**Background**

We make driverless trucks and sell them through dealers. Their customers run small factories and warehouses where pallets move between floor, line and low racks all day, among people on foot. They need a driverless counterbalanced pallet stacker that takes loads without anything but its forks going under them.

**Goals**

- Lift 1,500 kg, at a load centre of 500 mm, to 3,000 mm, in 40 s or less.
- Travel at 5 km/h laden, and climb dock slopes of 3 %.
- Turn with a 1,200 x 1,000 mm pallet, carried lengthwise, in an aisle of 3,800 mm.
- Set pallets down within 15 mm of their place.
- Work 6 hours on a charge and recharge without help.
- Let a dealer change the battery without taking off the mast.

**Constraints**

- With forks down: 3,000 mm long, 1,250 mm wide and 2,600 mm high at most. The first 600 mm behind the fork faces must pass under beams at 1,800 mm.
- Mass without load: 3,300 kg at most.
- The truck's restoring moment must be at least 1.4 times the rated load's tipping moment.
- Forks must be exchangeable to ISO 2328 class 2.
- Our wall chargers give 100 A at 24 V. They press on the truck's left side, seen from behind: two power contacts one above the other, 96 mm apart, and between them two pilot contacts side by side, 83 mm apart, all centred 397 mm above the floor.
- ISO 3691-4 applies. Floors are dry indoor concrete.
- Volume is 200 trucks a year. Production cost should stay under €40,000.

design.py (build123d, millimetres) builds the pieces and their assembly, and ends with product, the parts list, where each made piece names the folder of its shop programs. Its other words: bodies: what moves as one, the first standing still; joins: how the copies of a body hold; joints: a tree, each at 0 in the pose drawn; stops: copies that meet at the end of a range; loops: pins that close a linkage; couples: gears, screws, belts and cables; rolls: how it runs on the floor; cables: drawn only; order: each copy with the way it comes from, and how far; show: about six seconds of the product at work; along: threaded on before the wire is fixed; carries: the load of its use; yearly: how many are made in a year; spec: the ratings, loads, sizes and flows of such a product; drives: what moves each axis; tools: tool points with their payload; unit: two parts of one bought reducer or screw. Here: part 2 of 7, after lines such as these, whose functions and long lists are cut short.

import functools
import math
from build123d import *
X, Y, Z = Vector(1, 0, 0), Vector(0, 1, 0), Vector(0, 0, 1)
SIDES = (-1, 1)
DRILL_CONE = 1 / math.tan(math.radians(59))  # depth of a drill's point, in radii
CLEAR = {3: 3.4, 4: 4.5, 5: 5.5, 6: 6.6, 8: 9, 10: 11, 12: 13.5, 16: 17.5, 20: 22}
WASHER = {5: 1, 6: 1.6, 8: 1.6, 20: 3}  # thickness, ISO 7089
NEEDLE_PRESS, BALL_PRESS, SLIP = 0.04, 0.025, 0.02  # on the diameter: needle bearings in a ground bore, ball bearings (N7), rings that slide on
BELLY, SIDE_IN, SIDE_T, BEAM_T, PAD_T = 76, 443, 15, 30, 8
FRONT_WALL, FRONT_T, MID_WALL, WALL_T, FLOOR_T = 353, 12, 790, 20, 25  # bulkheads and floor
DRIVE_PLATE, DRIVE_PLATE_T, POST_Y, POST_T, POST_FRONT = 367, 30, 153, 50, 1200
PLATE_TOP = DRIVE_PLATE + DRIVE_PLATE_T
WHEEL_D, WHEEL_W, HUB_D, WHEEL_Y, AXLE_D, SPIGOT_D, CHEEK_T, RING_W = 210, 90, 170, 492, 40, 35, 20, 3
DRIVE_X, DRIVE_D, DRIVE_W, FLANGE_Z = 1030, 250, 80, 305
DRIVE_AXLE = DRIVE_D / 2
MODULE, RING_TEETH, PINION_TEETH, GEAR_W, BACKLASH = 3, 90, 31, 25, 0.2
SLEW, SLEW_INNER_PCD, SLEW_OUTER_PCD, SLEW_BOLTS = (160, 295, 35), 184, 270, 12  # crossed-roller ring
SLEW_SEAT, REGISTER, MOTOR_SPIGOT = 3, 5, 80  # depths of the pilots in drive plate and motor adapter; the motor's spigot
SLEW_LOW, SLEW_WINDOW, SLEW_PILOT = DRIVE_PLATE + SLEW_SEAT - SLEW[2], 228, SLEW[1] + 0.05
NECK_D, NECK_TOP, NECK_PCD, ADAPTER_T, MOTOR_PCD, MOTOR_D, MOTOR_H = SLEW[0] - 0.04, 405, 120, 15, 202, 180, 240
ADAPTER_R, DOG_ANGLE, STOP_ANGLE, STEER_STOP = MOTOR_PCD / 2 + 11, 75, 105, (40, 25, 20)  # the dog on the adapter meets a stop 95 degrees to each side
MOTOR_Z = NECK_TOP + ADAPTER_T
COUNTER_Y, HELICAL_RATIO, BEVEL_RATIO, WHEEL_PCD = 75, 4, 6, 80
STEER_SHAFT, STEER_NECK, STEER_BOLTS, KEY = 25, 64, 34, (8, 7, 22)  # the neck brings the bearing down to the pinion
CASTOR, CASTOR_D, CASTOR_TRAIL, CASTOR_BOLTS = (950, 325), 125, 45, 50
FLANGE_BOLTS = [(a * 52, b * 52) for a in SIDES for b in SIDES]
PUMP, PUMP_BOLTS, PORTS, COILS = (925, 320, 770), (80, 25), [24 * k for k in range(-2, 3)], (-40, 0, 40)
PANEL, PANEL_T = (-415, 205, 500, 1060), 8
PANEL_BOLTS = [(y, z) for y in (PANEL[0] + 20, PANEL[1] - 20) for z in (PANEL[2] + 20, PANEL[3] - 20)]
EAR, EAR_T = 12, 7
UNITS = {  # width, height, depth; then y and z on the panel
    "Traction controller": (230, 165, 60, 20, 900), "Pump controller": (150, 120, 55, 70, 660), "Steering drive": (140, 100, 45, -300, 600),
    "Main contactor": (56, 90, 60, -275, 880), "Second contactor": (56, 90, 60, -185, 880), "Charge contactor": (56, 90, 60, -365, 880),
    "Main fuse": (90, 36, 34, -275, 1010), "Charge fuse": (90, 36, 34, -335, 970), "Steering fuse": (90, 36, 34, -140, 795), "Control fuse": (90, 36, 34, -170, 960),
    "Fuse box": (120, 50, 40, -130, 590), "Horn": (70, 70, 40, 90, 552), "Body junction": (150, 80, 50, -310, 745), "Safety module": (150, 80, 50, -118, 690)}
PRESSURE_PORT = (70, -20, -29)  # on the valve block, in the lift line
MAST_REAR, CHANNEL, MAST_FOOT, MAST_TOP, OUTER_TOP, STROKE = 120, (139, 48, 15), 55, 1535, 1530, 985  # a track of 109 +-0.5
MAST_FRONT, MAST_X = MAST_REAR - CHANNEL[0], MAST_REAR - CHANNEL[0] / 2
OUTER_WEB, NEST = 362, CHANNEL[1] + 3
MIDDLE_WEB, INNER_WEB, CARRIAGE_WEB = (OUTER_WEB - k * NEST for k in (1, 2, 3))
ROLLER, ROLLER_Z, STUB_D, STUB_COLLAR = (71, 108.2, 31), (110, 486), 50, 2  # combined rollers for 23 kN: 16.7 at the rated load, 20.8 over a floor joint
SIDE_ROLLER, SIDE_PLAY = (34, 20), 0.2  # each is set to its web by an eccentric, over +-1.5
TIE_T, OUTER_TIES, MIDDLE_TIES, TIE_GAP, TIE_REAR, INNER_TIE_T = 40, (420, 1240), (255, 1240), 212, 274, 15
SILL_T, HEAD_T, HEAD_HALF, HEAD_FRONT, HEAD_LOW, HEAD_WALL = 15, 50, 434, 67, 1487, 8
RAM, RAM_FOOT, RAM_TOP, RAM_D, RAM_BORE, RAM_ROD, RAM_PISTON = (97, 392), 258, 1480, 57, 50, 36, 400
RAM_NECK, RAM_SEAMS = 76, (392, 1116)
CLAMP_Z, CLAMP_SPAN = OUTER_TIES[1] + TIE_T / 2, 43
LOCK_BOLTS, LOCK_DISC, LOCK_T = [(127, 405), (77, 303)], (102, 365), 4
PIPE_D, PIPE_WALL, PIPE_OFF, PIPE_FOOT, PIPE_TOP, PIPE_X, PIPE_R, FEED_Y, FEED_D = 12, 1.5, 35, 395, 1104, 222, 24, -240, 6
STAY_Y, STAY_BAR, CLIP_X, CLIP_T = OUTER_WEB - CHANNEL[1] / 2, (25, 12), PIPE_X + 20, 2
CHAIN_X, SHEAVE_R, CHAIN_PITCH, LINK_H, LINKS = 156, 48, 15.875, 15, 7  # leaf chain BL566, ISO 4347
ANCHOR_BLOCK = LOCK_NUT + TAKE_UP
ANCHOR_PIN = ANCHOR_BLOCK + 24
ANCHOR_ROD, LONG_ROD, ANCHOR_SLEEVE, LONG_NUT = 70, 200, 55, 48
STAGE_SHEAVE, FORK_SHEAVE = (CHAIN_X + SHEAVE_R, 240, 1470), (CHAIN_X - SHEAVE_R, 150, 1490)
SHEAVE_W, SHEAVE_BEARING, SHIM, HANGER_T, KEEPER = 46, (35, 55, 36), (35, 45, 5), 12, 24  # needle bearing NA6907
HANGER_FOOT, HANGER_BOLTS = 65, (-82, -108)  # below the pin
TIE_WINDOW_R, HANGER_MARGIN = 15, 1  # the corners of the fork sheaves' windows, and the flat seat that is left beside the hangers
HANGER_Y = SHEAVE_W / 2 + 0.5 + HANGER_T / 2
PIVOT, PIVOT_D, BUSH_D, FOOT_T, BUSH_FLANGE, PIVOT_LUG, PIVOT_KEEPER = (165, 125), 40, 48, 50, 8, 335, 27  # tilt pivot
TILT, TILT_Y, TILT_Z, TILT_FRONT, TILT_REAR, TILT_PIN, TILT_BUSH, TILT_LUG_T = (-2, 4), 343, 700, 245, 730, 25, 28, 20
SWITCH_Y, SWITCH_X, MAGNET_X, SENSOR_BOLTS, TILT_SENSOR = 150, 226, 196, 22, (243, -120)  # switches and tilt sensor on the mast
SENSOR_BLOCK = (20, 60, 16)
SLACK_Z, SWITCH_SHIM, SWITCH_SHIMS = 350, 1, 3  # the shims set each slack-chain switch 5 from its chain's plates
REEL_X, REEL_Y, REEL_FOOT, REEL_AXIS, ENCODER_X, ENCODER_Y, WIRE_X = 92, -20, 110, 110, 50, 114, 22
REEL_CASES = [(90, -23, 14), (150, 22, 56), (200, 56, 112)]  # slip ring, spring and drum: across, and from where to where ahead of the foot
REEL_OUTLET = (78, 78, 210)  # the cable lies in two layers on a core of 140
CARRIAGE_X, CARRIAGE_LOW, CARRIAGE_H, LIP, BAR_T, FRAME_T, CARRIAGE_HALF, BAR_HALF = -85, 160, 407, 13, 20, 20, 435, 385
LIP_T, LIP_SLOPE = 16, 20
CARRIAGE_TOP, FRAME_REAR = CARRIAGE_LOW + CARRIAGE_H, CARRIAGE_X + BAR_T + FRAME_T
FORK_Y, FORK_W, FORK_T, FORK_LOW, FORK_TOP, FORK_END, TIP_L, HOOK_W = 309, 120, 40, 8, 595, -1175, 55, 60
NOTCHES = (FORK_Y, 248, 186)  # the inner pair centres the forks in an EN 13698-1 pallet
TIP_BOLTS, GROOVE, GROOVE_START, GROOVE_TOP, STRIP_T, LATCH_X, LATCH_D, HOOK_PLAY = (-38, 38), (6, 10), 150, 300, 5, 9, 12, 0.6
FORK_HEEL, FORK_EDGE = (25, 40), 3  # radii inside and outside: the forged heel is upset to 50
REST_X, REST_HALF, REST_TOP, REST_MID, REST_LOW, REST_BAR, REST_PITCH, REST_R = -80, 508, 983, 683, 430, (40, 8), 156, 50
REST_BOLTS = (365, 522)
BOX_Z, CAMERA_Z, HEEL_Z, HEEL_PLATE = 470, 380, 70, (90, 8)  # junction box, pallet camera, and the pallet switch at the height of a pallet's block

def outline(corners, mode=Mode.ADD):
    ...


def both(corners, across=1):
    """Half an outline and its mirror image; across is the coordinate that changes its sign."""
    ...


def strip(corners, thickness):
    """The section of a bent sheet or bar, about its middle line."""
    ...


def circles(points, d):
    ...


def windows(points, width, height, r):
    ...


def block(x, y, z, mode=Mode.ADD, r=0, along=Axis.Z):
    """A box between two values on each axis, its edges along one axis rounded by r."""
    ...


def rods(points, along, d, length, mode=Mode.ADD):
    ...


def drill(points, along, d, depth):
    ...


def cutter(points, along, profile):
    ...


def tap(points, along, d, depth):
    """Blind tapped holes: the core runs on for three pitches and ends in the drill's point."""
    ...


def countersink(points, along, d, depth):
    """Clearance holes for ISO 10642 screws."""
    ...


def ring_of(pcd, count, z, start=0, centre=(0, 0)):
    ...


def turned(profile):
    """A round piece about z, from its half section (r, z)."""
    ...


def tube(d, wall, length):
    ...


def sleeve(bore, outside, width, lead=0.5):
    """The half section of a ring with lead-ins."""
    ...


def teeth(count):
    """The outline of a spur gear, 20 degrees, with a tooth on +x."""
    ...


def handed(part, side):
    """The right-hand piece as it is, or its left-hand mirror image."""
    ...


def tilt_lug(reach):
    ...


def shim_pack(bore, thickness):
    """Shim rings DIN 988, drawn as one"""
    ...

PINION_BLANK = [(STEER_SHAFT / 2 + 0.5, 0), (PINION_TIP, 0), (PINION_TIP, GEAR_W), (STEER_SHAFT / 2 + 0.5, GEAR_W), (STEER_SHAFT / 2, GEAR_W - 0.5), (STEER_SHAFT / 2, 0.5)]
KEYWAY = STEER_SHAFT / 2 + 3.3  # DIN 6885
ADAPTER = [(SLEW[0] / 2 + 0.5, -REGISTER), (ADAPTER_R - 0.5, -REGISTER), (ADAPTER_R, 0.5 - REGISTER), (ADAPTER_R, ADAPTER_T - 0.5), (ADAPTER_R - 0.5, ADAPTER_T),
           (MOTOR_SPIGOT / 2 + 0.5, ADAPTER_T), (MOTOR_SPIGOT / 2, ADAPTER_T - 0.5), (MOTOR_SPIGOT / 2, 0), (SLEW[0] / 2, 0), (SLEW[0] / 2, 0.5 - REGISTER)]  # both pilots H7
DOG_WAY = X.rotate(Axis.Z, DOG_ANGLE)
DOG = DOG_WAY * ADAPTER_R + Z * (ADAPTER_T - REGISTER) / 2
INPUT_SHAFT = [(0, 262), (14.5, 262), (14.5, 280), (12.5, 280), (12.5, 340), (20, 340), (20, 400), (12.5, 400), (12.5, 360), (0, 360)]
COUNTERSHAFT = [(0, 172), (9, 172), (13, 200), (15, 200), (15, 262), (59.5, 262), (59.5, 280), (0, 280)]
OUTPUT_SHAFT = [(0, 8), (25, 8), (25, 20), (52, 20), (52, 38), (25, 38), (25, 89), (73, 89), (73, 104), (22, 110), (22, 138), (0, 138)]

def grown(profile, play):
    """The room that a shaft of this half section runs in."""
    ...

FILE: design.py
def make_pinion():
    with BuildPart() as part:
        add(turned(PINION_BLANK))
        extrude(teeth(PINION_TEETH), GEAR_W, dir=Z, mode=Mode.INTERSECT)
        block((0, KEYWAY), (-KEY[0] / 2, KEY[0] / 2), (0, GEAR_W), Mode.SUBTRACT)
    return part.part


def make_gearbox():
    with BuildPart() as part:
        with BuildSketch(Plane.XZ.offset(-46)):
            with Locations((0, DRIVE_AXLE)):
                Circle(92)
            outline(both([(72, DRIVE_AXLE), (72, FLANGE_Z)], 0))
        extrude(amount=-102)
        rods([(0, 0, 256)], Z, 240, FLANGE_Z - 256)
        rods([(0, 0, FLANGE_Z)], Z, NECK_D, NECK_TOP - FLANGE_Z)
        add(turned(grown(INPUT_SHAFT[:6] + [(20, NECK_TOP), (0, NECK_TOP)], 0.05)), mode=Mode.SUBTRACT)
        add(Pos(0, COUNTER_Y) * turned(grown(COUNTERSHAFT, 0.05)), mode=Mode.SUBTRACT)
        add(Plane((0, 0, DRIVE_AXLE), z_dir=Y) * turned(grown(OUTPUT_SHAFT, 0.05)), mode=Mode.SUBTRACT)
        drill([(0, 0, 261.5)], Z, 36, 19)
        drill([(0, 60, DRIVE_AXLE)], Y, 156, 48)
        drill(ring_of(SLEW_INNER_PCD, SLEW_BOLTS, FLANGE_Z), -Z, 10, 20)
        drill(ring_of(NECK_PCD, 4, NECK_TOP, 45), -Z, 10, 22)
    return part.part


def make_input_shaft():
    return turned(INPUT_SHAFT)


def make_countershaft():
    return turned(COUNTERSHAFT)


def make_output_shaft():
    with BuildPart() as part:
        add(turned(OUTPUT_SHAFT))
        drill(ring_of(WHEEL_PCD, 5, 20), Z, 12, 18)
    return part.part


def make_drive_wheel():
    with BuildPart() as part:
        add(turned([(25.05, 8), (85, 8), (85, -DRIVE_W / 2), (100, -DRIVE_W / 2), (100, DRIVE_W / 2), (85, DRIVE_W / 2), (85, 20), (25.05, 20)]))
        drill(ring_of(WHEEL_PCD, 5, 8), Z, CLEAR[12], 12)
    return part.part


def make_drive_tyre():
    return turned([(100, -DRIVE_W / 2), (DRIVE_D / 2, -DRIVE_W / 2, 8), (DRIVE_D / 2, DRIVE_W / 2, 8), (100, DRIVE_W / 2)])


def make_slewing_ring(outer):
    with BuildPart() as part:
        add(turned(sleeve(222.1, SLEW[1], SLEW[2]) if outer else sleeve(SLEW[0], 222, SLEW[2])))
        if outer:
            drill(ring_of(SLEW_OUTER_PCD, SLEW_BOLTS, 0, 15), Z, 10, SLEW[2])
        else:
            drill(ring_of(SLEW_INNER_PCD, SLEW_BOLTS, 0), Z, CLEAR[10], SLEW[2])
            drill(ring_of(SLEW_INNER_PCD, SLEW_BOLTS, SLEW[2]), -Z, 17.5, 11)
    return part.part


def make_motor_adapter():
    """Centres the motor's spigot on the gearbox's neck, and carries the steering's dog."""
    with BuildPart() as part:
        add(turned(ADAPTER))
        drill(ring_of(MOTOR_PCD, 4, ADAPTER_T, 45), -Z, 8, ADAPTER_T + REGISTER)
        countersink(ring_of(NECK_PCD, 4, ADAPTER_T, 45), -Z, 10, ADAPTER_T)
        tap([DOG], -DOG_WAY, 10, 18)
    return part.part


def make_traction_stator():
    with BuildPart() as part:
        r = MOTOR_D / 2
        add(turned([(12.55, -5), ((MOTOR_SPIGOT - SLIP) / 2, -5), ((MOTOR_SPIGOT - SLIP) / 2, 0), (ADAPTER_R, 0), (ADAPTER_R, 12), (r, 12), (r, MOTOR_H, 8), (12.55, MOTOR_H), (12.55, MOTOR_H - 20),
                    (78, MOTOR_H - 20), (78, 180), (50.5, 180), (50.5, 60), (78, 60), (78, 20), (12.55, 20)]))
        block((r - 6, r + 14), (-45, 45), (170, 230), r=4, along=Axis.X)
        rods([(r + 4, y, 230) for y in (-28, 0, 28)], Z, 14, 16)
        drill(ring_of(MOTOR_PCD, 4, 0, 45), Z, CLEAR[8], 12)
    return part.part


def make_traction_rotor():
    return turned([(0, 362 - MOTOR_Z), (12.5, 362 - MOTOR_Z), (12.5, 20.1), (16, 20.1), (16, 55), (50, 55), (50, 185), (16, 185), (16, MOTOR_H - 20.1), (12.5, MOTOR_H - 20.1),
                   (12.5, MOTOR_H + 6), (52, MOTOR_H + 6), (52, MOTOR_H + 14), (12.5, MOTOR_H + 14), (12.5, MOTOR_H + 45), (5, MOTOR_H + 45), (5, MOTOR_H + 68), (0, MOTOR_H + 68)])


def make_traction_brake():
    return turned([(14, 0), (75, 0), (75, 50, 3), (14, 50), (14, 14.3), (55, 14.3), (55, 5.7), (14, 5.7)])


def make_traction_encoder():
    return turned([(5.1, 0), (29, 0), (29, 28, 3), (0, 28), (0, 20), (5.1, 20)])


def make_steering_motor():
    with BuildPart() as part:
        neck = PLATE_TOP - SLEW_LOW
        block((-42, 42), (-42, 42), (0, 10), r=6)
        rods([(0, 0, -neck)], Z, STEER_NECK - SLIP, neck)
        rods([(0, 0, 10)], Z, 80, 95)
        block((-30, 30), (-30, 30), (105, 235), r=7)
        rods([(0, 0, 235)], Z, 54, 25)
        block((-12, 12), (-44, -30), (190, 230))
        drill([(0, 0, -neck)], Z, 30.1, neck)
        drill([(a * STEER_BOLTS, s * STEER_BOLTS, 0) for a in SIDES for s in SIDES], Z, CLEAR[8], 10)
    return part.part


def make_steering_shaft():
    with BuildPart() as part:
        top = PLATE_TOP - FLANGE_Z
        add(turned([(0, 0.5), (STEER_SHAFT / 2, 0.5), (STEER_SHAFT / 2, GEAR_W), (15, GEAR_W), (15, top - 0.1), (0, top - 0.1)]))
        block((STEER_SHAFT / 2 - 4, STEER_SHAFT / 2 + KEY[1] - 4), (-KEY[0] / 2, KEY[0] / 2), (2, 2 + KEY[2]))
        drill([(0, 0, 0.5)], Z, 8, 20)
    return part.part


def make_end_washer():
    return turned(sleeve(CLEAR[8], 32, 4))


def make_castor_housing():  # its spring and travel are not drawn
    with BuildPart() as part:
        block((-65, 65), (-65, 65), (DRIVE_PLATE - 16, DRIVE_PLATE), r=12)
        rods([(0, 0, 165)], Z, 92, DRIVE_PLATE - 16 - 165)
        drill([(0, 0, 165)], Z, 40.1, 90)
        drill([(0, 0, 255)], Z, 60, 10)
        drill([(a * CASTOR_BOLTS, b * CASTOR_BOLTS, DRIVE_PLATE) for a in SIDES for b in SIDES], -Z, 10, 16)
    return part.part


def make_castor_stem():
    with BuildPart() as part:
        with BuildSketch(Plane.XZ):
            outline([(-32, 150), (32, 150), (CASTOR_TRAIL + 30, CASTOR_D / 2 - 22, 20), (CASTOR_TRAIL - 26, CASTOR_D / 2 - 22, 20)])
            circles([(CASTOR_TRAIL, CASTOR_D / 2)], 20.1)
        extrude(amount=12, both=True)
        add(turned([(0, 145), (42, 145), (42, 164.9), (20, 164.9), (20, 255.1), (29.5, 255.1), (29.5, 264.9), (0, 264.9)]))
    return part.part


def make_castor_wheels():
    return turned(both([(0, 50), (CASTOR_D / 2, 50, 6), (CASTOR_D / 2, 13, 6), (16, 13), (16, 12.1), (10, 12.1)]))


# ---------------------------------------------------------------- power unit and controllers

def make_valve_block():
    with BuildPart() as part:
        back = MID_WALL + WALL_T - PUMP[0]
        block((back + 10, 70), (-62, 62), (-40, 40))
        block((back, back + 10), (-95, 95), (-40, 40))
        rods([(70, y, 0) for y in COILS], X, 34, 52)
        rods([(back + 26, y, 40) for y in PORTS], Z, 19, 18)
        rods([(0, 0, -52)], Z, 100, 104)
        drill([(*p, -40) for p in FLANGE_BOLTS], Z, 6, 80)
        drill([(back, s * PUMP_BOLTS[0], a * PUMP_BOLTS[1]) for s in SIDES for a in SIDES], X, CLEAR[10], 10)
        drill([PRESSURE_PORT], -X, 10, 13)
    return part.part


def make_pressure_sensor():
    with BuildPart() as part:
        with BuildSketch():
            RegularPolygon(8.5, 6, major_radius=False)
        extrude(amount=8)
        add(turned([(0, -10), (5, -10), (5, 8), (8, 8), (8, 40, 1), (6, 40), (6, 50), (0, 50)]))
    return part.part


def pump_flange(way):
    block((-62, 62), (-62, 62), sorted((way * 40, way * 48)), r=10)
    drill([(0, 0, way * 40)], way * Z, 100.1, 12.5)
    drill([(*p, way * 40) for p in FLANGE_BOLTS], way * Z, CLEAR[6], 8)


def make_pump_motor():
    with BuildPart() as part:
        add(turned([(0, 48), (55, 48), (55, 60), (65, 60), (65, 260, 12), (0, 260)]))
        pump_flange(1)
        rods([(0, y, 260) for y in (-30, 30)], Z, 14, 16)
    return part.part


def make_oil_tank():
    with BuildPart() as part:
        add(turned([(0, -48), (58, -48), (58, -90), (85, -100, 15), (85, -350, 20), (0, -350)]))
        pump_flange(-1)
    return part.part


def unit_bolts(width, height):
    """Screw places in the two ears of a unit."""
    return [(a * (width + EAR + 2) / 2, b * (height / 2 - 14)) for a in SIDES for b in (SIDES if height > 95 else (0,))]


def ears(width, height, screw):
    block((-width / 2 - EAR - 2, width / 2 + EAR + 2), (-height / 2, height / 2), (0, EAR_T), r=3)
    drill([(*p, 0) for p in unit_bolts(width, height)], Z, CLEAR[screw], EAR_T)


def studs(name):
    """The power terminals of a controller, contactor or fuse."""
    width, height, depth = UNITS[name][:3]
    count, row = {"Traction controller": (5, -1), "Pump controller": (3, 1), "Steering drive": (5, -1), "Fuse box": (5, -1)}.get(name, (2, 0))
    if row:
        return [Vector(width / count * (k - (count - 1) / 2), row * (height / 2 - 18), depth) for k in range(count)]
    return [Vector(a * 31, 0, depth) if name.endswith("fuse") else Vector(a * 16, 26, depth) for a in SIDES]


def plug(name):
    return Vector(0, -math.copysign(UNITS[name][1] / 2 - 22, studs(name)[0].Y), UNITS[name][2])


def make_controller(name):
    """A motor controller on its cold plate, with its power studs and signal plug."""
    width, height, depth = UNITS[name][:3]
    with BuildPart() as part:
        ears(width, height, 6)
        block((-width / 2, width / 2), (-height / 2, height / 2), (EAR_T, depth - 12), r=8)
        rods(studs(name), -Z, 16, 12)
        block((-28, 28), (plug(name).Y - 12, plug(name).Y + 12), (depth - 12, depth), r=3)
    return part.part


def make_contactor(name):
    width, height, depth = UNITS[name][:3]
    with BuildPart() as part:
        ears(width, height, 6)
        rods([(0, -height / 2, 28)], Y, 44, 50)
        block((-width / 2, width / 2), (5, height / 2), (EAR_T, depth - 10), r=4)
        rods(studs(name), -Z, 14, 10)
    return part.part


def make_fuse(name):
    width, height, depth = UNITS[name][:3]
    with BuildPart() as part:
        ears(width, height, 6)
        block((-width / 2, width / 2), (-12, 12), (EAR_T, 20))
        block((-16, 16), (-11, 11), (20, 30))
        rods(studs(name), -Z, 14, depth - 20)
    return part.part


JUNCTION_SOCKETS = [Vector(24 * (k - 2.5), 24 * row, UNITS["Body junction"][2]) for row in (1, 0, -1) for k in range(6)]


def make_fuse_box():
    width, height, depth = UNITS["Fuse box"][:3]
    with BuildPart() as part:
        ears(width, height, 6)
        block((-width / 2, width / 2), (-height / 2, height / 2), (EAR_T, depth - 8), r=4)
        rods(studs("Fuse box"), -Z, 12, 8)
    return part.part


def make_socket_module(name):
    """An input and output module with M12 sockets."""
    width, height, depth = UNITS[name][:3]
    with BuildPart() as part:
        ears(width, height, 6)
        block((-width / 2, width / 2), (-height / 2, height / 2), (EAR_T, depth - 10), r=6)
        rods(JUNCTION_SOCKETS, -Z, 14, 10)
    return part.part


def make_horn():
    width, height, depth = UNITS["Horn"][:3]
    with BuildPart() as part:
        ears(width, height, 6)
        add(turned([(0, EAR_T), (20, EAR_T), (20, 22), (width / 2, 26), (width / 2, depth - 6, 2), (12, depth), (0, depth)]))
    return part.part


def make_controller_panel():
    with BuildPart() as part:
        with BuildSketch(Plane.YZ):
            outline([(PANEL[0], PANEL[2], 8), (PANEL[1], PANEL[2], 8), (PANEL[1], PANEL[3], 8), (PANEL[0], PANEL[3], 8)])
            circles(PANEL_BOLTS, CLEAR[8])
            circles([(y + u, z + v) for width, height, depth, y, z in UNITS.values() for u, v in unit_bolts(width, height)], 6)
        extrude(amount=PANEL_T)
    return part.part


# ---------------------------------------------------------------- fasteners

HEADS = {  # across, height, key
    "ISO4762": {3: (5.5, 3, 2.5), 4: (7, 4, 3), 5: (8.5, 5, 4), 6: (10, 6, 5), 8: (13, 8, 6), 10: (16, 10, 8), 12: (18, 12, 10)},
    "ISO7380": {3: (5.7, 1.65, 2), 4: (7.6, 2.2, 2.5), 5: (9.5, 2.75, 3), 6: (10.5, 3.3, 4)},
    "ISO10642": {4: (8.96, 2.48, 2.5), 6: (13.44, 3.72, 4), 8: (17.92, 4.96, 5), 10: (22.4, 6.2, 6)},
    "ISO4017": {8: (13, 5.3, 0), 10: (16, 6.4, 0), 12: (18, 7.5, 0)}, "ROD": {20: (20, 0, 0)},
    "ISO4032": {16: (24, 14.8, 0), 20: (30, 18, 0)}, "ISO4035": {16: (24, 8, 0), 20: (30, 10, 0)}, "ISO10511": {4: (7, 5, 0)},
    "ISO7089": {d: (across, WASHER[d], 0) for d, across in ((5, 10), (6, 12), (8, 16), (20, 37))}}


@functools.cache
def make_fastener(name):
    """A screw, nut or washer by its name, such as ISO4762 M8x20."""
    standard, size = name.split(" M")
    d, length = (*map(int, size.split("x")), 0)[:2]
    across, height, key = HEADS[standard][d]
    r, rim = d / 2, across / 2
    shank = [(0, -length), (r - 0.4, -length), (r, 0.4 - length)]
    with BuildPart() as part:
        if standard == "ISO4762":
            add(turned([*shank, (r, 0), (rim, 0), (rim, 0.9 * height), (0.9 * rim, height), (0, height)]))
        elif standard == "ISO7380":
            add(turned([*shank, (r, 0), (rim, 0), (rim, 0.15 * height), (0.8 * rim, 0.62 * height), (0.45 * rim, height), (0, height)]))
        elif standard == "ISO10642":
            add(turned([*shank, (r, -height), (rim, 0), (0, 0)]))
        elif standard == "ISO7089":
            add(turned([(1.05 * r, 0), (rim, 0), (rim, height), (1.05 * r, height)]))
        elif not height:
            add(turned([*shank, (r, 0), (0, 0)]))
        else:
            with BuildSketch():
                RegularPolygon(rim, 6, major_radius=False)
            extrude(amount=height)
            if length:
                add(turned([*shank, (r, 0), (0, 0)]))
            else:
                drill([(0, 0, 0)], Z, d, height)
        if key:
            with BuildSketch(Plane.XY.offset(0 if standard == "ISO10642" else height)):
                RegularPolygon(key / 2, 6, major_radius=False)
            extrude(amount=-0.55 * (height or d), mode=Mode.SUBTRACT)
    return part.part


# ---------------------------------------------------------------- mast

def channel(length, holes=()):
    """Rolled channel, the back of its web at y = 0."""
    depth, flange, wall = CHANNEL
    with BuildPart() as part:
        with BuildSketch():
            outline(both([(depth / 2, 0), (depth / 2, flange), (depth / 2 - wall, flange), (depth / 2 - wall, wall)], 0))
        extrude(amount=length)
        if holes:
            drill([(0, 0, z) for z in holes], Y, STUB_D, wall)
    return part.part


def make_outer_channel():
    return channel(OUTER_TOP - MAST_FOOT)


def make_moving_channel():
    return channel(MAST_TOP - MAST_FOOT, [z - MAST_FOOT for z in ROLLER_Z])


def make_channel_cap():
    """Closes an inner channel, so that the carriage cannot run out of it."""
    with BuildPart() as part:
        Box(*CHANNEL[:2], 12, align=(Align.CENTER, Align.MIN, Align.MIN))
    return part.part


def make_mast_sill():
    """Joins the outer channels; the moving stages come down on it."""
    with BuildPart() as part:
        with BuildSketch():
            outline(both([(MAST_FRONT - 5, OUTER_WEB), (MAST_REAR + 10, OUTER_WEB)]))
            circles([(x, y + u) for x, y, width in SILL_UNITS for u, v in unit_bolts(width, 70)], 6)
        extrude(amount=-SILL_T)
    return part.part


SILL_UNITS = [(REEL_X, REEL_Y, REEL_FOOT), (ENCODER_X, ENCODER_Y, 50)]  # cable reel and height encoder


RAM_SEAT, RAM_OFFSET = (20.5, 18), RAM[1] - OUTER_WEB - FOOT_T / 2  # the spigot stands at the slot's outer end, on either side of the truck


def make_foot_block():
    """Carries the lift cylinder, and turns on the tilt pivot."""
    with BuildPart() as part:
        with BuildSketch(Plane.XZ):
            outline([(25, 80, 10), (25, RAM_FOOT, 10), (140, RAM_FOOT, 20), (212, 165, 40), (212, 80, 35)])
            circles([PIVOT], BUSH_D)
        extrude(amount=FOOT_T / 2, both=True)
        with BuildSketch(Plane((RAM[0], 0, RAM_FOOT), X, Z)):
            SlotCenterToCenter(2 * RAM_OFFSET, RAM_SEAT[0], rotation=90)
        extrude(amount=-RAM_SEAT[1], mode=Mode.SUBTRACT)
    return part.part


BUSH_BORE, BUSH_SEAT, BUSH_END = (PIVOT_D + 0.1) / 2, (BUSH_D + 0.09) / 2, FOOT_T + BUSH_FLANGE  # the bore closes as it is pressed in
PIVOT_BUSH = [(BUSH_BORE + 0.5, 0), (BUSH_SEAT - 0.5, 0), (BUSH_SEAT, 0.5), (BUSH_SEAT, FOOT_T), (30, FOOT_T), (30, BUSH_END), (BUSH_BORE + 0.5, BUSH_END), (BUSH_BORE, BUSH_END - 0.5), (BUSH_BORE, 0.5)]
PIVOT_SHIM = SIDE_IN - CHEEK_T - OUTER_WEB - BUSH_END - 0.2  # the pack is made up to the gap that welding leaves
PIVOT_LENGTH, PIVOT_R, PIVOT_HEAD = SIDE_IN - PIVOT_LUG - 0.5, PIVOT_D / 2 - 0.03, 8
GREASE_Z, GREASE_D, GREASE_DEEP, GREASE_CROSS = OUTER_WEB + FOOT_T / 2 - PIVOT_LUG, 6, 64, 4
PIVOT_PIN = [(0, -PIVOT_HEAD), (33, -PIVOT_HEAD), (34, 1 - PIVOT_HEAD), (34, 0), (PIVOT_R, 0), (PIVOT_R, GREASE_Z - 3), (PIVOT_R - 1, GREASE_Z - 3), (PIVOT_R - 1, GREASE_Z + 3),
             (PIVOT_R, GREASE_Z + 3), (PIVOT_R, PIVOT_LENGTH - 1), (PIVOT_R - 1, PIVOT_LENGTH), (0, PIVOT_LENGTH)]
NIPPLE = (10, 16)  # thread and depth for the grease nipple, and for a puller
CLEVIS_W = 48
CLEVIS_PIN = [(0, -4), (16, -4), (17, -3), (17, 0), (TILT_PIN / 2 - 0.05, 0), (TILT_PIN / 2 - 0.05, CLEVIS_W + 0.4), (11.95, CLEVIS_W + 0.4), (11.95, CLEVIS_W + 1.9),
              (TILT_PIN / 2 - 0.05, CLEVIS_W + 1.9), (TILT_PIN / 2 - 0.05, CLEVIS_W + 5), (TILT_PIN / 2 - 1, CLEVIS_W + 6), (0, CLEVIS_W + 6)]  # groove for DIN 471
PIN_SEAT, SIDE_AXIS = (SHEAVE_BEARING[0] - SLIP) / 2, NEST - CHANNEL[2] - SIDE_PLAY - SIDE_ROLLER[0] / 2
SHEAVE_ROOT, SHEAVE_RIM, SHEAVE_BORE = SHEAVE_R - LINK_H / 2, SHEAVE_R + 6, (SHEAVE_BEARING[1] - NEEDLE_PRESS) / 2  # a tread of 5.1 pitches
SHEAVE = [(SHEAVE_BORE + 1, 0), (SHEAVE_RIM, 0), (SHEAVE_RIM, 4), (SHEAVE_ROOT, 4), (SHEAVE_ROOT, SHEAVE_W - 4), (SHEAVE_RIM, SHEAVE_W - 4),
          (SHEAVE_RIM, SHEAVE_W), (SHEAVE_BORE + 1, SHEAVE_W), (SHEAVE_BORE, SHEAVE_W - 1), (SHEAVE_BORE, 1)]
HANGER_SPAN = 2 * HANGER_Y + HANGER_T
SHEAVE_PIN = [(0, -5), (30.5, -5), (31, -4.5), (31, 0), (PIN_SEAT, 0), (PIN_SEAT, HANGER_SPAN - 1), (PIN_SEAT - 1, HANGER_SPAN), (0, HANGER_SPAN)]


def make_pivot_bush():
    return turned(PIVOT_BUSH)


def make_pivot_pin():
    with BuildPart() as part:
        add(turned(PIVOT_PIN))
        tap([(0, 0, -PIVOT_HEAD)], Z, *NIPPLE)
        cutter([(0, 0, -PIVOT_HEAD)], Z, [(0, 0), (GREASE_D / 2, 0), (GREASE_D / 2, GREASE_DEEP), (0, GREASE_DEEP + GREASE_D / 2 * DRILL_CONE)])
        drill([(0, PIVOT_R, GREASE_Z)], -Y, GREASE_CROSS, PIVOT_R)
        drill([(PIVOT_KEEPER, 0, -PIVOT_HEAD)], Z, CLEAR[6], PIVOT_HEAD)
    return part.part


def make_pivot_shim():
    return shim_pack(PIVOT_D, PIVOT_SHIM)


def make_grease_nipple():
    with BuildPart() as part:
        with BuildSketch():
            RegularPolygon(5.5, 6, major_radius=False)
        extrude(amount=3)
        add(turned([(0, -5.5), (5, -5.5), (5, 3), (2.5, 5), (2.5, 7), (3.25, 8), (3.25, 9), (2, 10.5), (0, 10.5)]))
    return part.part


def make_clevis_pin():
    return turned(CLEVIS_PIN)


def make_circlip():
    with BuildPart() as part:
        with BuildSketch():
            Circle(15.8)
            circles([(0, 0)], 23.9)
            windows([(14, 0)], 8, 3, 0.5)
        extrude(amount=1.2)
    return part.part


def make_roller_pivot():
    """The welded part of a combined roller. Its spigot goes right through the web, and is welded and ground flush there, where the next stage's side rollers run."""
    # The side roller's cover and eccentric pin are not drawn
    (d, width), web = SIDE_ROLLER, CHANNEL[2]
    with BuildPart() as part:
        spigot, journal, end = STUB_D / 2 - 0.1, ROLLER[0] / 2 - 0.05, STUB_COLLAR + ROLLER[2]
        add(turned([(0, -web), (spigot - 0.5, -web), (spigot, 0.5 - web), (spigot, 0), (journal + 2, 0), (journal + 2, STUB_COLLAR - 0.1), (journal, STUB_COLLAR - 0.1), (journal, end), (0, end)]))
        drill([(-width / 2 - 0.1, 0, SIDE_AXIS)], X, d + 0.2, width + 0.2)
        block((-width / 2 - 0.1, width / 2 + 0.1), (-d / 2 - 0.1, d / 2 + 0.1), (SIDE_AXIS, end), Mode.SUBTRACT)
    return part.part


def make_mast_roller():
    return turned(sleeve(*ROLLER))


def make_side_roller():
    d, width = SIDE_ROLLER
    return turned(both([(0, width / 2), (d / 2, width / 2, 1)]))


def make_sheave():
    return turned(SHEAVE)


def make_sheave_shim():
    return turned(sleeve(SHIM[0] + 0.1, *SHIM[1:], 0.1))


def make_sheave_pin():
    with BuildPart() as part:
        add(turned(SHEAVE_PIN))
        drill([(KEEPER, 0, -5)], Z, CLEAR[6], 5)
    return part.part

def make_outer_tie():
    with BuildPart() as part:
        with BuildSketch():
            inside = OUTER_WEB - CHANNEL[1]
            outline(both([(TIE_GAP, inside, 6), (MAST_REAR, inside), (MAST_REAR, OUTER_WEB), (TIE_REAR, OUTER_WEB, 45)]))
            circles([(CHAIN_X + 2 * SHEAVE_R, s * STAGE_SHEAVE[1]) for s in SIDES], CLEAR[16])
        extrude(amount=TIE_T)
        tap([(x, y + s * SENSOR_BOLTS, TIE_T) for x, y in ((SWITCH_X, SWITCH_Y), TILT_SENSOR) for s in SIDES], -Z, 5, 12)
        tap([(SWITCH_X, SWITCH_Y + s * SENSOR_BOLTS, 0) for s in SIDES], Z, 5, 12)
    return part.part


def make_middle_tie():
    with BuildPart() as part:
        with BuildSketch():
            inside, bar, y = MIDDLE_WEB - CHANNEL[1], CHAIN_X + 22, FORK_SHEAVE[1]
            outline(both([(bar, y - 18, 5), (CHAIN_X - 18, y - 18, 10), (CHAIN_X - 18, y + 18, 10), (bar, y + 18, 5), (bar, inside, 6), (MAST_REAR, inside),
                          (MAST_REAR, MIDDLE_WEB), (TIE_GAP - 4, MIDDLE_WEB, 12)]))
            circles([(CHAIN_X, s * y) for s in SIDES], CLEAR[16])
        extrude(amount=TIE_T)
        tap([(MAGNET_X, SWITCH_Y + s * SENSOR_BOLTS, TIE_T) for s in SIDES], -Z, 5, 12)
    return part.part


def make_shroud(side):
    """Stiffens the upper tie against the chains' pull."""
    with BuildPart() as part:
        low, middle = OUTER_TIES[1] + TIE_T, HEAD_WALL / 2
        with BuildSketch(Plane.XY.offset(low)):
            strip([(MAST_REAR, OUTER_WEB - middle), (TIE_REAR - middle, OUTER_WEB - middle, 41), (TIE_REAR - middle, 245)], HEAD_WALL)
        extrude(amount=HEAD_LOW - 3 - low)
        with BuildSketch(Plane.YZ.offset(TIE_REAR)):
            outline([(240, low), (250, low), (250, low + 45), (290, HEAD_LOW), (240, HEAD_LOW)])
            with Locations((279, low + 28)):
                Circle(14)
        extrude(amount=-HEAD_WALL, mode=Mode.SUBTRACT)
    return handed(part.part, side)


def make_left_shroud():
    return make_shroud(-1)


def make_right_shroud():
    return make_shroud(1)


def make_mast_lug():
    return tilt_lug(TILT_FRONT - MAST_REAR)


def make_clamp_pad():
    with BuildPart() as part:
        Box(25, 30, RAM[1] - OUTER_WEB, align=(Align.CENTER, Align.CENTER, Align.MIN))
        drill([(0, 0, 0)], Z, 8, RAM[1] - OUTER_WEB)
    return part.part


def make_saddle():
    with BuildPart() as part:
        with BuildSketch():
            Circle(RAM_D / 2 + 3)
            Rectangle(2 * CLAMP_SPAN + 24, 6)
            circles([(0, 0)], RAM_D)
            split(bisect_by=Plane.ZX)
        extrude(amount=15, both=True)
        fillet(part.edges().filter_by(Axis.Y).filter_by(lambda edge: abs(edge.center().X) > CLAMP_SPAN), 11)
        drill([(a * CLAMP_SPAN, 0, 0) for a in SIDES], Y, CLEAR[8], 3)
    return part.part


def make_head_plate():
    with BuildPart() as part:
        with BuildSketch():
            inside = MIDDLE_WEB - CHANNEL[1]
            outline(both([(172, 215, 60), (140, inside, 10), (MAST_FRONT - 4, inside, 4), (MAST_FRONT - 4, MIDDLE_WEB + 14, 15), (HEAD_FRONT, HEAD_HALF, 8), (TIE_REAR, HEAD_HALF, 34)]))
            circles([(RAM[0], s * RAM[1]) for s in SIDES], CLEAR[20])
        extrude(amount=HEAD_T)
        tap([(x, s * y, HEAD_T) for x, y in LOCK_BOLTS for s in SIDES], -Z, 10, 20)
    return part.part


def make_nut_lock():
    """Keeps a ram's nut from turning."""
    with BuildPart() as part:
        with BuildSketch():
            near, far = map(Vector, LOCK_BOLTS)
            SlotCenterPoint((near + far) / 2, near, 26)
            with Locations(LOCK_DISC):
                Circle(50)
            with Locations(RAM):
                RegularPolygon(15.3, 6, major_radius=False, mode=Mode.SUBTRACT)
            circles(LOCK_BOLTS, CLEAR[10])
        extrude(amount=LOCK_T / 2, both=True)
    return part.part


def make_head_skirt():
    with BuildPart() as part:
        with BuildSketch(Plane.XY.offset(HEAD_LOW)):
            middle = HEAD_WALL / 2
            strip(both([(HEAD_FRONT + 5, HEAD_HALF - middle), (TIE_REAR - middle, HEAD_HALF - middle, 30)]), HEAD_WALL)
        extrude(amount=MAST_TOP - HEAD_LOW)
        with BuildSketch(Plane.YZ.offset(TIE_REAR)):
            outline(both([(228, HEAD_LOW), (195, HEAD_LOW + 24, 15)], 0))
        extrude(amount=-HEAD_WALL, mode=Mode.SUBTRACT)
        with BuildSketch(Plane.XZ):
            outline([(HEAD_FRONT + 5, HEAD_LOW), (HEAD_FRONT + 55, HEAD_LOW), (HEAD_FRONT + 5, HEAD_LOW + 24)])
        extrude(amount=HEAD_HALF, both=True, mode=Mode.SUBTRACT)
    return part.part


def hanger(corners, bolts=()):
    with BuildPart() as part:
        with BuildSketch(Plane.XZ):
            outline(corners)
            circles([(0, 0)], SHEAVE_BEARING[0])
            circles([(0, -KEEPER)], 6)
        extrude(amount=HANGER_T / 2, both=True)
        if bolts:
            tap([(MAST_REAR - FORK_SHEAVE[0], 0, z) for z in bolts], -X, 6, 17)
    return part.part


def make_head_hanger():
    top = MAST_TOP - STAGE_SHEAVE[2]
    return hanger([(-34, -38, 25), (38, -38, 25), (58, top), (-28, top)])


def make_inner_hanger():
    """Stands on the inner stage's tie, and is screwed to its front."""
    tie = MAST_REAR - FORK_SHEAVE[0]
    return hanger([(-36, 36, 25), (-36, -70, 20), (-16, -120, 8), (tie, -120), (tie, -HANGER_FOOT), (36, -HANGER_FOOT, 5), (36, 36, 25)], HANGER_BOLTS)


def make_inner_top_tie():
    """Each sheave stands in a closed window, whose top bar also keeps a slack chain on it."""
    with BuildPart() as part:
        with BuildSketch(Plane.YZ):
            x, y, z = FORK_SHEAVE
            floor, roof = z - HANGER_FOOT, z + SHEAVE_RIM + 4
            outline(both([(y - 108, 1480, 40), (y - 48, 1355, 20), (INNER_WEB, 1355), (INNER_WEB, MAST_TOP), (INNER_WEB - 40, MAST_TOP + 38, 20)], 0))
            windows([(s * y, (floor + roof) / 2) for s in SIDES], HANGER_SPAN + 2 * (HANGER_MARGIN + TIE_WINDOW_R), roof - floor, TIE_WINDOW_R)
            circles([(s * y + a * HANGER_Y, z + v) for s in SIDES for a in SIDES for v in HANGER_BOLTS], CLEAR[6])
        extrude(amount=INNER_TIE_T)
    return part.part


def make_inner_low_tie():
    with BuildPart() as part:
        Box(INNER_TIE_T, 2 * INNER_WEB, 100)
    return part.part


def anchor_lug(front, rear, inner, outer):
    with BuildPart() as part:
        with BuildSketch():
            outline([(front, inner), (rear, inner, 12), (rear, outer, 12), (front, outer)])
            circles([(0, 0)], CLEAR[16])
        extrude(amount=TIE_T / 2, both=True)
    return part.part


def make_stage_lug():
    return anchor_lug(MAST_REAR + INNER_TIE_T - CHAIN_X, 18, STAGE_SHEAVE[1] - INNER_WEB, INNER_WEB - STAGE_SHEAVE[1])


def make_carriage_lug():
    return anchor_lug(FRAME_REAR - CHAIN_X + 2 * SHEAVE_R, 30, -22, CARRIAGE_WEB - FRAME_T - FORK_SHEAVE[1])


def make_chain_end(rod):
    """The anchor bolt and the links that never reach a sheave; the rest of each chain is among the cables."""
    with BuildPart() as part:
        rods([(0, 0, -rod)], Z, 16, rod + ANCHOR_BLOCK)
        block((-10, 10), (-15, 15), (ANCHOR_BLOCK, ANCHOR_PIN + 6))
        for k in range(LINKS):
            with BuildSketch(Plane.XZ) as link:
                with Locations((0, ANCHOR_PIN + k * CHAIN_PITCH), (0, ANCHOR_PIN + (k + 1) * CHAIN_PITCH)):
                    Circle(LINK_H / 2)
                with Locations((0, ANCHOR_PIN + (k + 0.5) * CHAIN_PITCH)):
                    Rectangle(11, CHAIN_PITCH)
            for y, thickness in ((-14, 2.4), (-5, 4.8), (5, 4.8), (14, 2.4)) if k % 2 else ((-10, 4.8), (0, 4.8), (10, 4.8)):
                extrude(Pos(0, y) * link.sketch, thickness / 2, both=True)
        rods([(0, -17, ANCHOR_PIN + k * CHAIN_PITCH) for k in range(LINKS + 1)], Y, 6, 34)
    return part.part


def make_anchor_sleeve():
    return tube(22, 2.5, ANCHOR_SLEEVE)


def make_long_nut():
    with BuildPart() as part:
        with BuildSketch():
            RegularPolygon(12, 6, major_radius=False)
            circles([(0, 0)], 16)
        extrude(amount=LONG_NUT)
    return part.part


def make_lift_barrel():
    with BuildPart() as part:
        top, floor, port, reach = RAM_TOP - RAM_FOOT, RAM_PISTON - RAM_FOOT, PIPE_FOOT - RAM_FOOT, PIPE_OFF * math.sqrt(2)
        add(turned([(0, -15), (9.5, -15), (10, -14.5), (10, 0), (RAM_BORE / 2, 0, 6), (RAM_BORE / 2, RAM_NECK), (RAM_D / 2, RAM_NECK + 3),
                    *[(RAM_D / 2 - deep, z - RAM_FOOT + up) for z in RAM_SEAMS for deep, up in ((0, -1.5), (0.8, 0), (0, 1.5))], (RAM_D / 2, top), (RAM_ROD / 2 + 0.05, top), (RAM_ROD / 2 + 0.05, floor + 45 + STROKE),
                    (RAM_BORE / 2, floor + 45 + STROKE), (RAM_BORE / 2, floor), (0, floor)]))
        rods([(20, 0, port - 16)], X, 20, reach - 20)
        with BuildSketch(Plane.XY.offset(port - 28)):
            with Locations((reach, 0)):
                RegularPolygon(11, 6, major_radius=False, rotation=30)
        extrude(amount=44)
        drill([(reach, 0, port)], Z, PIPE_D, 16)
        drill([(reach, 0, port - 20)], Z, 8, 20)  # oil way
        drill([(0, 0, port - 16)], X, 7, reach)
        drill([(0, 0, port - 20)], Z, 8, floor - port + 20)
    return part.part


def make_lift_rod():
    top = MAST_TOP - RAM_PISTON
    return turned([(0, 0), (RAM_BORE / 2 - 0.05, 0), (RAM_BORE / 2 - 0.05, 45), (RAM_ROD / 2, 45), (RAM_ROD / 2, top), (10, top), (10, top + HEAD_T + 12), (9, top + HEAD_T + 13), (0, top + HEAD_T + 13)])


PIPE_PATH = [(RAM[0] - PIPE_OFF, -RAM[1] - PIPE_OFF, PIPE_FOOT), (RAM[0] - PIPE_OFF, -RAM[1] - PIPE_OFF, PIPE_TOP), (PIPE_X, -RAM[1] - PIPE_OFF, PIPE_TOP)]
PIPE_PATH = both(PIPE_PATH)


def make_oil_pipe():
    """The rail behind the mast, which feeds both lift cylinders."""
    with BuildPart() as part:
        with BuildLine():
            FilletPolyline(PIPE_PATH, radius=PIPE_R)
        with BuildSketch(Plane(PIPE_PATH[0])):
            Circle(PIPE_D / 2)
            circles([(0, 0)], PIPE_D - 2 * PIPE_WALL)
        sweep()
        drill([(PIPE_X, FEED_Y, PIPE_TOP)], -Z, FEED_D, PIPE_D)
    return part.part


def make_pipe_stay():
    with BuildPart() as part:
        block((MAST_REAR, CLIP_X + 12), (-STAY_BAR[0] / 2, STAY_BAR[0] / 2), (-STAY_BAR[1], 0))
        drill([(CLIP_X, 0, 0)], -Z, 6, STAY_BAR[1])
    return part.part


def make_pipe_clip():
    r = (PIPE_D + CLIP_T) / 2
    with BuildPart() as part:
        with BuildSketch(Plane.XZ):
            strip([(PIPE_X - r, PIPE_D / 2 - 2), (PIPE_X - r, PIPE_D / 2 + r, r), (PIPE_X + r, PIPE_D / 2 + r, r), (PIPE_X + r, CLIP_T / 2, 2), (CLIP_X + 9, CLIP_T / 2)], CLIP_T)
        extrude(amount=8, both=True)
        drill([(CLIP_X, 0, 0)], Z, CLEAR[6], CLIP_T)
    return part.part


def make_feed_nipple():
    with BuildPart() as part:
        add(turned([(3, -2), (8, -2), (8, -14), (10, -14), (10, -42), (3, -42)]))
        drill([(0, -20, 0)], Y, PIPE_D, 40)
    return part.part


def tilt_length(angle):
    """Pin to pin of a tilt cylinder."""
    arm = Vector(TILT_FRONT - PIVOT[0], 0, TILT_Z - PIVOT[1]).rotate(Axis.Y, angle)
    return (Vector(TILT_REAR - PIVOT[0], 0, TILT_Z - PIVOT[1]) - arm).length


TILT_STROKE = (tilt_length(TILT[1]) - tilt_length(0), tilt_length(TILT[0]) - tilt_length(0))
TILT_PISTON = (130, 160)  # from the rear pin, as drawn


def clevis(z, way):
    """A fork end about the pin at z, its mouth toward way."""
    block((-26, 26), (-CLEVIS_W / 2, CLEVIS_W / 2), sorted((z - way * 48, z + way * 25)), r=12, along=Axis.Y)
    block((-27, 27), (-TILT_LUG_T / 2 - 0.3, TILT_LUG_T / 2 + 0.3), sorted((z - way * 33, z + way * 26)), Mode.SUBTRACT)
    drill([(0, -CLEVIS_W / 2, z)], Y, TILT_PIN, CLEVIS_W)


def make_tilt_barrel():
    with BuildPart() as part:
        near, far = TILT_PISTON[0] + TILT_STROKE[0], TILT_PISTON[1] + TILT_STROKE[1]
        add(turned([(0, 45), (30, 45), (30, 230), (14.05, 230), (14.05, far), (25, far), (25, near), (0, near)]))
        clevis(0, -1)
        rods([(27, 0, z) for z in (70, 205)], X, 19, 18)
    return part.part


def make_tilt_rod():
    with BuildPart() as part:
        length = TILT_REAR - TILT_FRONT
        add(turned([(0, TILT_PISTON[0]), (24.95, TILT_PISTON[0]), (24.95, TILT_PISTON[1]), (14, TILT_PISTON[1]), (14, length - 45), (0, length - 45)]))
        clevis(length, 1)
    return part.part


def make_cable_reel():
    """Its drum turns in a guard, from whose top the cable leaves; the fixed leads enter the slip ring."""
    with BuildPart() as part:
        ears(REEL_FOOT, 70, 6)
        with BuildSketch(Plane.XZ.offset(-REEL_CASES[0][2])):
            outline(both([(REEL_FOOT / 2, EAR_T), (REEL_FOOT / 2 - 5, REEL_AXIS + 50, 30)], 0))
        extrude(amount=REEL_CASES[0][2] - REEL_CASES[1][1])
        for d, near, far in REEL_CASES:
            rods([(0, near, REEL_AXIS)], Y, d, far - near)
        rods([REEL_OUTLET], -Z, 24, REEL_OUTLET[2] - REEL_AXIS)
    return part.part


def make_height_encoder():
    with BuildPart() as part:
        ears(50, 70, 6)
        block((-25, 25), (-35, 35), (EAR_T, 76), r=8, along=Axis.X)
        rods([(0, ENCODER_X - WIRE_X, 70)], Z, 10, 20)
    return part.part


def make_sensor_block(width=SENSOR_BLOCK[0]):
    """A switch on the mast, its magnet, or the tilt sensor."""
    with BuildPart() as part:
        length, height = SENSOR_BLOCK[1:]
        block((-width / 2, width / 2), (-length / 2, length / 2), (0, height), r=3)
        drill([(0, s * SENSOR_BOLTS, 0) for s in SIDES], Z, CLEAR[5], height)
    return part.part


def make_switch_shim():
    with BuildPart() as part:
        with BuildSketch():
            RectangleRounded(*SENSOR_BLOCK[:2], 3)
            circles([(0, s * SENSOR_BOLTS) for s in SIDES], CLEAR[5])
        extrude(amount=-SWITCH_SHIM)
    return part.part


# ---------------------------------------------------------------- carriage and forks

FRAME_UNITS = {"Junction box": (190, 60, 80, 25, BOX_Z), "Pallet camera": (90, 44, 48, 0, CAMERA_Z), "Pallet switch": (40, 40, 40, 0, HEEL_Z)}
FRAME_BOLTS = {name: [(y + u, z + v) for u, v in unit_bolts(width, height)] for name, (width, height, depth, y, z) in FRAME_UNITS.items()}


def make_carriage_frame():
    with BuildPart() as part:
        with BuildSketch(Plane.YZ):
            outline(both([(BAR_HALF, CARRIAGE_LOW + LIP), (BAR_HALF, 340, 10), (CARRIAGE_HALF, 340), (CARRIAGE_HALF, CARRIAGE_TOP - LIP)], 0))
            windows([(s * 128, 345) for s in SIDES], 110, 150, 25)
            windows([(0, CAMERA_Z)], 80, 36, 5)  # the camera looks through it
            circles(FRAME_BOLTS["Junction box"] + FRAME_BOLTS["Pallet camera"], 6)
        extrude(amount=FRAME_T / 2, both=True)
        for side in SIDES:
            tap([(0, side * CARRIAGE_HALF, z) for z in REST_BOLTS], -side * Y, 10, 22)
    return part.part


def make_heel_plate():
    """Holds the pallet switch below the carriage."""
    with BuildPart() as part:
        with BuildSketch(Plane.YZ):
            outline(both([(HEEL_PLATE[0] / 2, HEEL_Z - 24, 8), (HEEL_PLATE[0] / 2, CARRIAGE_LOW + 60, 8)], 0))
            circles(FRAME_BOLTS["Pallet switch"], 6)
        extrude(amount=HEEL_PLATE[1])
    return part.part


LIP_RUN = (BAR_T - LIP_T) / math.tan(math.radians(LIP_SLOPE))


def make_fork_bar():
    with BuildPart() as part:
        with BuildSketch(Plane.YZ):
            outline(both([(BAR_HALF, -100), (BAR_HALF, 0)], 0))
            windows([(s * y, 0) for s in SIDES for y in NOTCHES], LATCH_D + 0.4, 20, 2)  # latch notches
        extrude(amount=BAR_T / 2, both=True)
        with BuildSketch(Plane.XZ):
            outline([(LIP_T - BAR_T / 2, 0), (BAR_T / 2, 0), (BAR_T / 2, -LIP_RUN)])
        extrude(amount=BAR_HALF, both=True, mode=Mode.SUBTRACT)
    return part.part


def make_roller_plate():
    with BuildPart() as part:
        with BuildSketch(Plane.XZ):
            outline([(FRAME_REAR, CARRIAGE_LOW + LIP), (MAST_X - 50, MAST_FOOT, 15), (MAST_X + 48, MAST_FOOT, 15), (MAST_X + 48, ROLLER_Z[1] + 46, 25), (FRAME_REAR, CARRIAGE_TOP - LIP)])
            circles([(MAST_X, z) for z in ROLLER_Z], STUB_D)
            circles([(CHAIN_X - 2 * SHEAVE_R + s * SENSOR_BOLTS, SLACK_Z) for s in SIDES], 5)
        extrude(amount=FRAME_T / 2, both=True)
    return part.part


FORK_MID, FORK_BACK, FORK_FACE, FORK_BEND = FORK_LOW + FORK_T / 2, CARRIAGE_X - FORK_T / 2, CARRIAGE_X - FORK_T, sum(FORK_HEEL) / 2
GROOVE_Y = FORK_W / 2 - GROOVE[1]
LEAD_BORE = [Vector(FORK_END, 0, FORK_MID), Vector(FORK_END + GROOVE_START, GROOVE_Y + 2, FORK_MID)]  # from the middle of the tip's seat to the groove


def along_fork(top, y, thickness):
    """A bar along the fork's middle line, from the groove's start round the heel up to a height."""
    with BuildPart() as part:
        start = (FORK_END + GROOVE_START - 25, 0, FORK_MID)
        with BuildLine():
            FilletPolyline([start, (FORK_BACK, 0, FORK_MID), (FORK_BACK, 0, top)], radius=FORK_BEND)
        with BuildSketch(Plane(start, Y, X)):
            outline(both([(y[0], thickness / 2), (y[1], thickness / 2)]))
        sweep()
    return part.part


def make_fork():
    """A sensor fork, as its forge supplies it: quenched and tempered, crack tested and proof loaded with its hooks on."""
    with BuildPart() as part:
        with BuildSketch(Plane.XZ):
            blade = FORK_LOW + FORK_T
            outline([(FORK_END, FORK_LOW), (CARRIAGE_X, FORK_LOW, FORK_HEEL[1]), (CARRIAGE_X, FORK_TOP), (FORK_FACE, FORK_TOP), (FORK_FACE, blade, FORK_HEEL[0]), (FORK_END, blade)])
        extrude(amount=FORK_W / 2, both=True)
        fillet(part.faces().filter_by(Axis.Y).edges().filter_by(lambda edge: edge.center().X > FORK_END + 1 and edge.center().Z < FORK_TOP - 1), FORK_EDGE)
        add(along_fork(GROOVE_TOP, (GROOVE_Y, FORK_W / 2), GROOVE[0]), mode=Mode.SUBTRACT)  # for the sensor's lead, on the neutral axis
        way = LEAD_BORE[1] - LEAD_BORE[0]
        drill([LEAD_BORE[0] - way.normalized() * 2], way, 5, way.length + 4)
        tap([(FORK_END, y, FORK_MID) for y in TIP_BOLTS], X, 8, 18)
    return part.part


def make_groove_strip():
    """Pressed into the fork's groove, over the lead."""
    return along_fork(GROOVE_TOP - 25, (FORK_W / 2 - STRIP_T - 0.5, FORK_W / 2 - 0.5), GROOVE[0] + 1.5)


HOOK = [(0, 0), (LIP_T + HOOK_PLAY, 0), (BAR_T + HOOK_PLAY, -LIP_RUN), (36, -LIP_RUN, 4), (36, FORK_TOP - CARRIAGE_TOP, 12), (0, FORK_TOP - CARRIAGE_TOP)]


def make_fork_hook():
    with BuildPart() as part:
        with BuildSketch(Plane.XZ):
            outline(HOOK)
        extrude(amount=HOOK_W / 2, both=True)
        drill([(LATCH_X, 0, 0)], Z, LATCH_D, FORK_TOP - CARRIAGE_TOP)
    return part.part


TIP_R, TIP_THREAD, TIP_SEAT, TIP_SINK, TIP_ROOM, TIP_DEEP, TIP_COLLAR, TIP_SIDE = 12, (12, 1), 20, 15, 24, 28, 3, (10, 35)
TIP_HOLES, TIP_HOLE = [(FORK_W / 2, b * 12, 12) for b in SIDES], (5, 8)  # on the side that faces the other fork
TIP_NOTCH = 6  # marks the sensor's place, above and below


def make_fork_tip():
    with BuildPart() as part:
        Box(FORK_W, FORK_T, TIP_L, align=(Align.CENTER, Align.CENTER, Align.MIN))
        fillet(part.edges().filter_by(Axis.Y).group_by(Axis.Z)[-1], TIP_R)
        drill([(y, 0, 0) for y in TIP_BOLTS], Z, CLEAR[8], TIP_L)
        drill([(y, 0, TIP_SEAT) for y in TIP_BOLTS], Z, TIP_SINK, TIP_L)
        drill([(0, 0, 0)], Z, TIP_THREAD[0], TIP_L)
        drill([(0, 0, 0)], Z, TIP_ROOM, TIP_DEEP)  # room for the sensor's lead
        drill([(0, s * FORK_T / 2, TIP_L) for s in SIDES], -Z, TIP_NOTCH, TIP_NOTCH)
        for side in SIDES:
            drill([(side * FORK_W / 2, 0, TIP_SIDE[1])], -side * X, TIP_SIDE[0], FORK_W / 2 - TIP_BOLTS[1])
        cutter(TIP_HOLES, -X, [(0, 0), (TIP_HOLE[0] / 2, 0), (TIP_HOLE[0] / 2, TIP_HOLE[1]), (0, TIP_HOLE[1] + TIP_HOLE[0] / 2 * DRILL_CONE)])
    return part.part


def make_tip_sensor():
    return turned([(0, -TIP_COLLAR), (9, -TIP_COLLAR), (9, 0), (6, 0), (6, 26), (5.5, 26.5), (0, 26.5)])


REST_LINE = both([(CARRIAGE_HALF + PAD_T, REST_LOW), (REST_HALF - REST_BAR[1] / 2, REST_LOW, REST_R), (REST_HALF - REST_BAR[1] / 2, REST_TOP - REST_BAR[1] / 2, REST_R)], 0)


def make_backrest_hoop():
    with BuildPart() as part:
        with BuildSketch(Plane.YZ):
            strip(REST_LINE, REST_BAR[1])
        extrude(amount=REST_BAR[0] / 2, both=True)
    return part.part


def make_backrest_rail():
    with BuildPart() as part:
        Box(REST_BAR[0], 2 * (REST_HALF - REST_BAR[1]), REST_BAR[1])
    return part.part


REST_SLAT = REST_TOP - REST_MID - 1.5 * REST_BAR[1]


def make_backrest_slat():
    with BuildPart() as part:
        Box(*REST_BAR, REST_SLAT, align=(Align.CENTER, Align.CENTER, Align.MIN))
    return part.part


def make_backrest_stile():
    with BuildPart() as part:
        with BuildSketch(Plane.XZ):
            front, top = REST_X - REST_BAR[0] / 2, REST_MID - REST_BAR[1] / 2
            outline([(front, 342, 10), (front + 60, 342, 10), (front + 60, 585, 40), (front + REST_BAR[0], top), (front, top)])
            circles([(FRAME_REAR - FRAME_T / 2, z) for z in REST_BOLTS], CLEAR[10])
        extrude(amount=PAD_T / 2, both=True)
    return part.part


def make_sensor_box(name):
    width, height, depth = FRAME_UNITS[name][:3]
    with BuildPart() as part:
        ears(width, height, 6)
        block((-width / 2, width / 2), (-height / 2, height / 2), (EAR_T, depth), r=6)
    return part.part
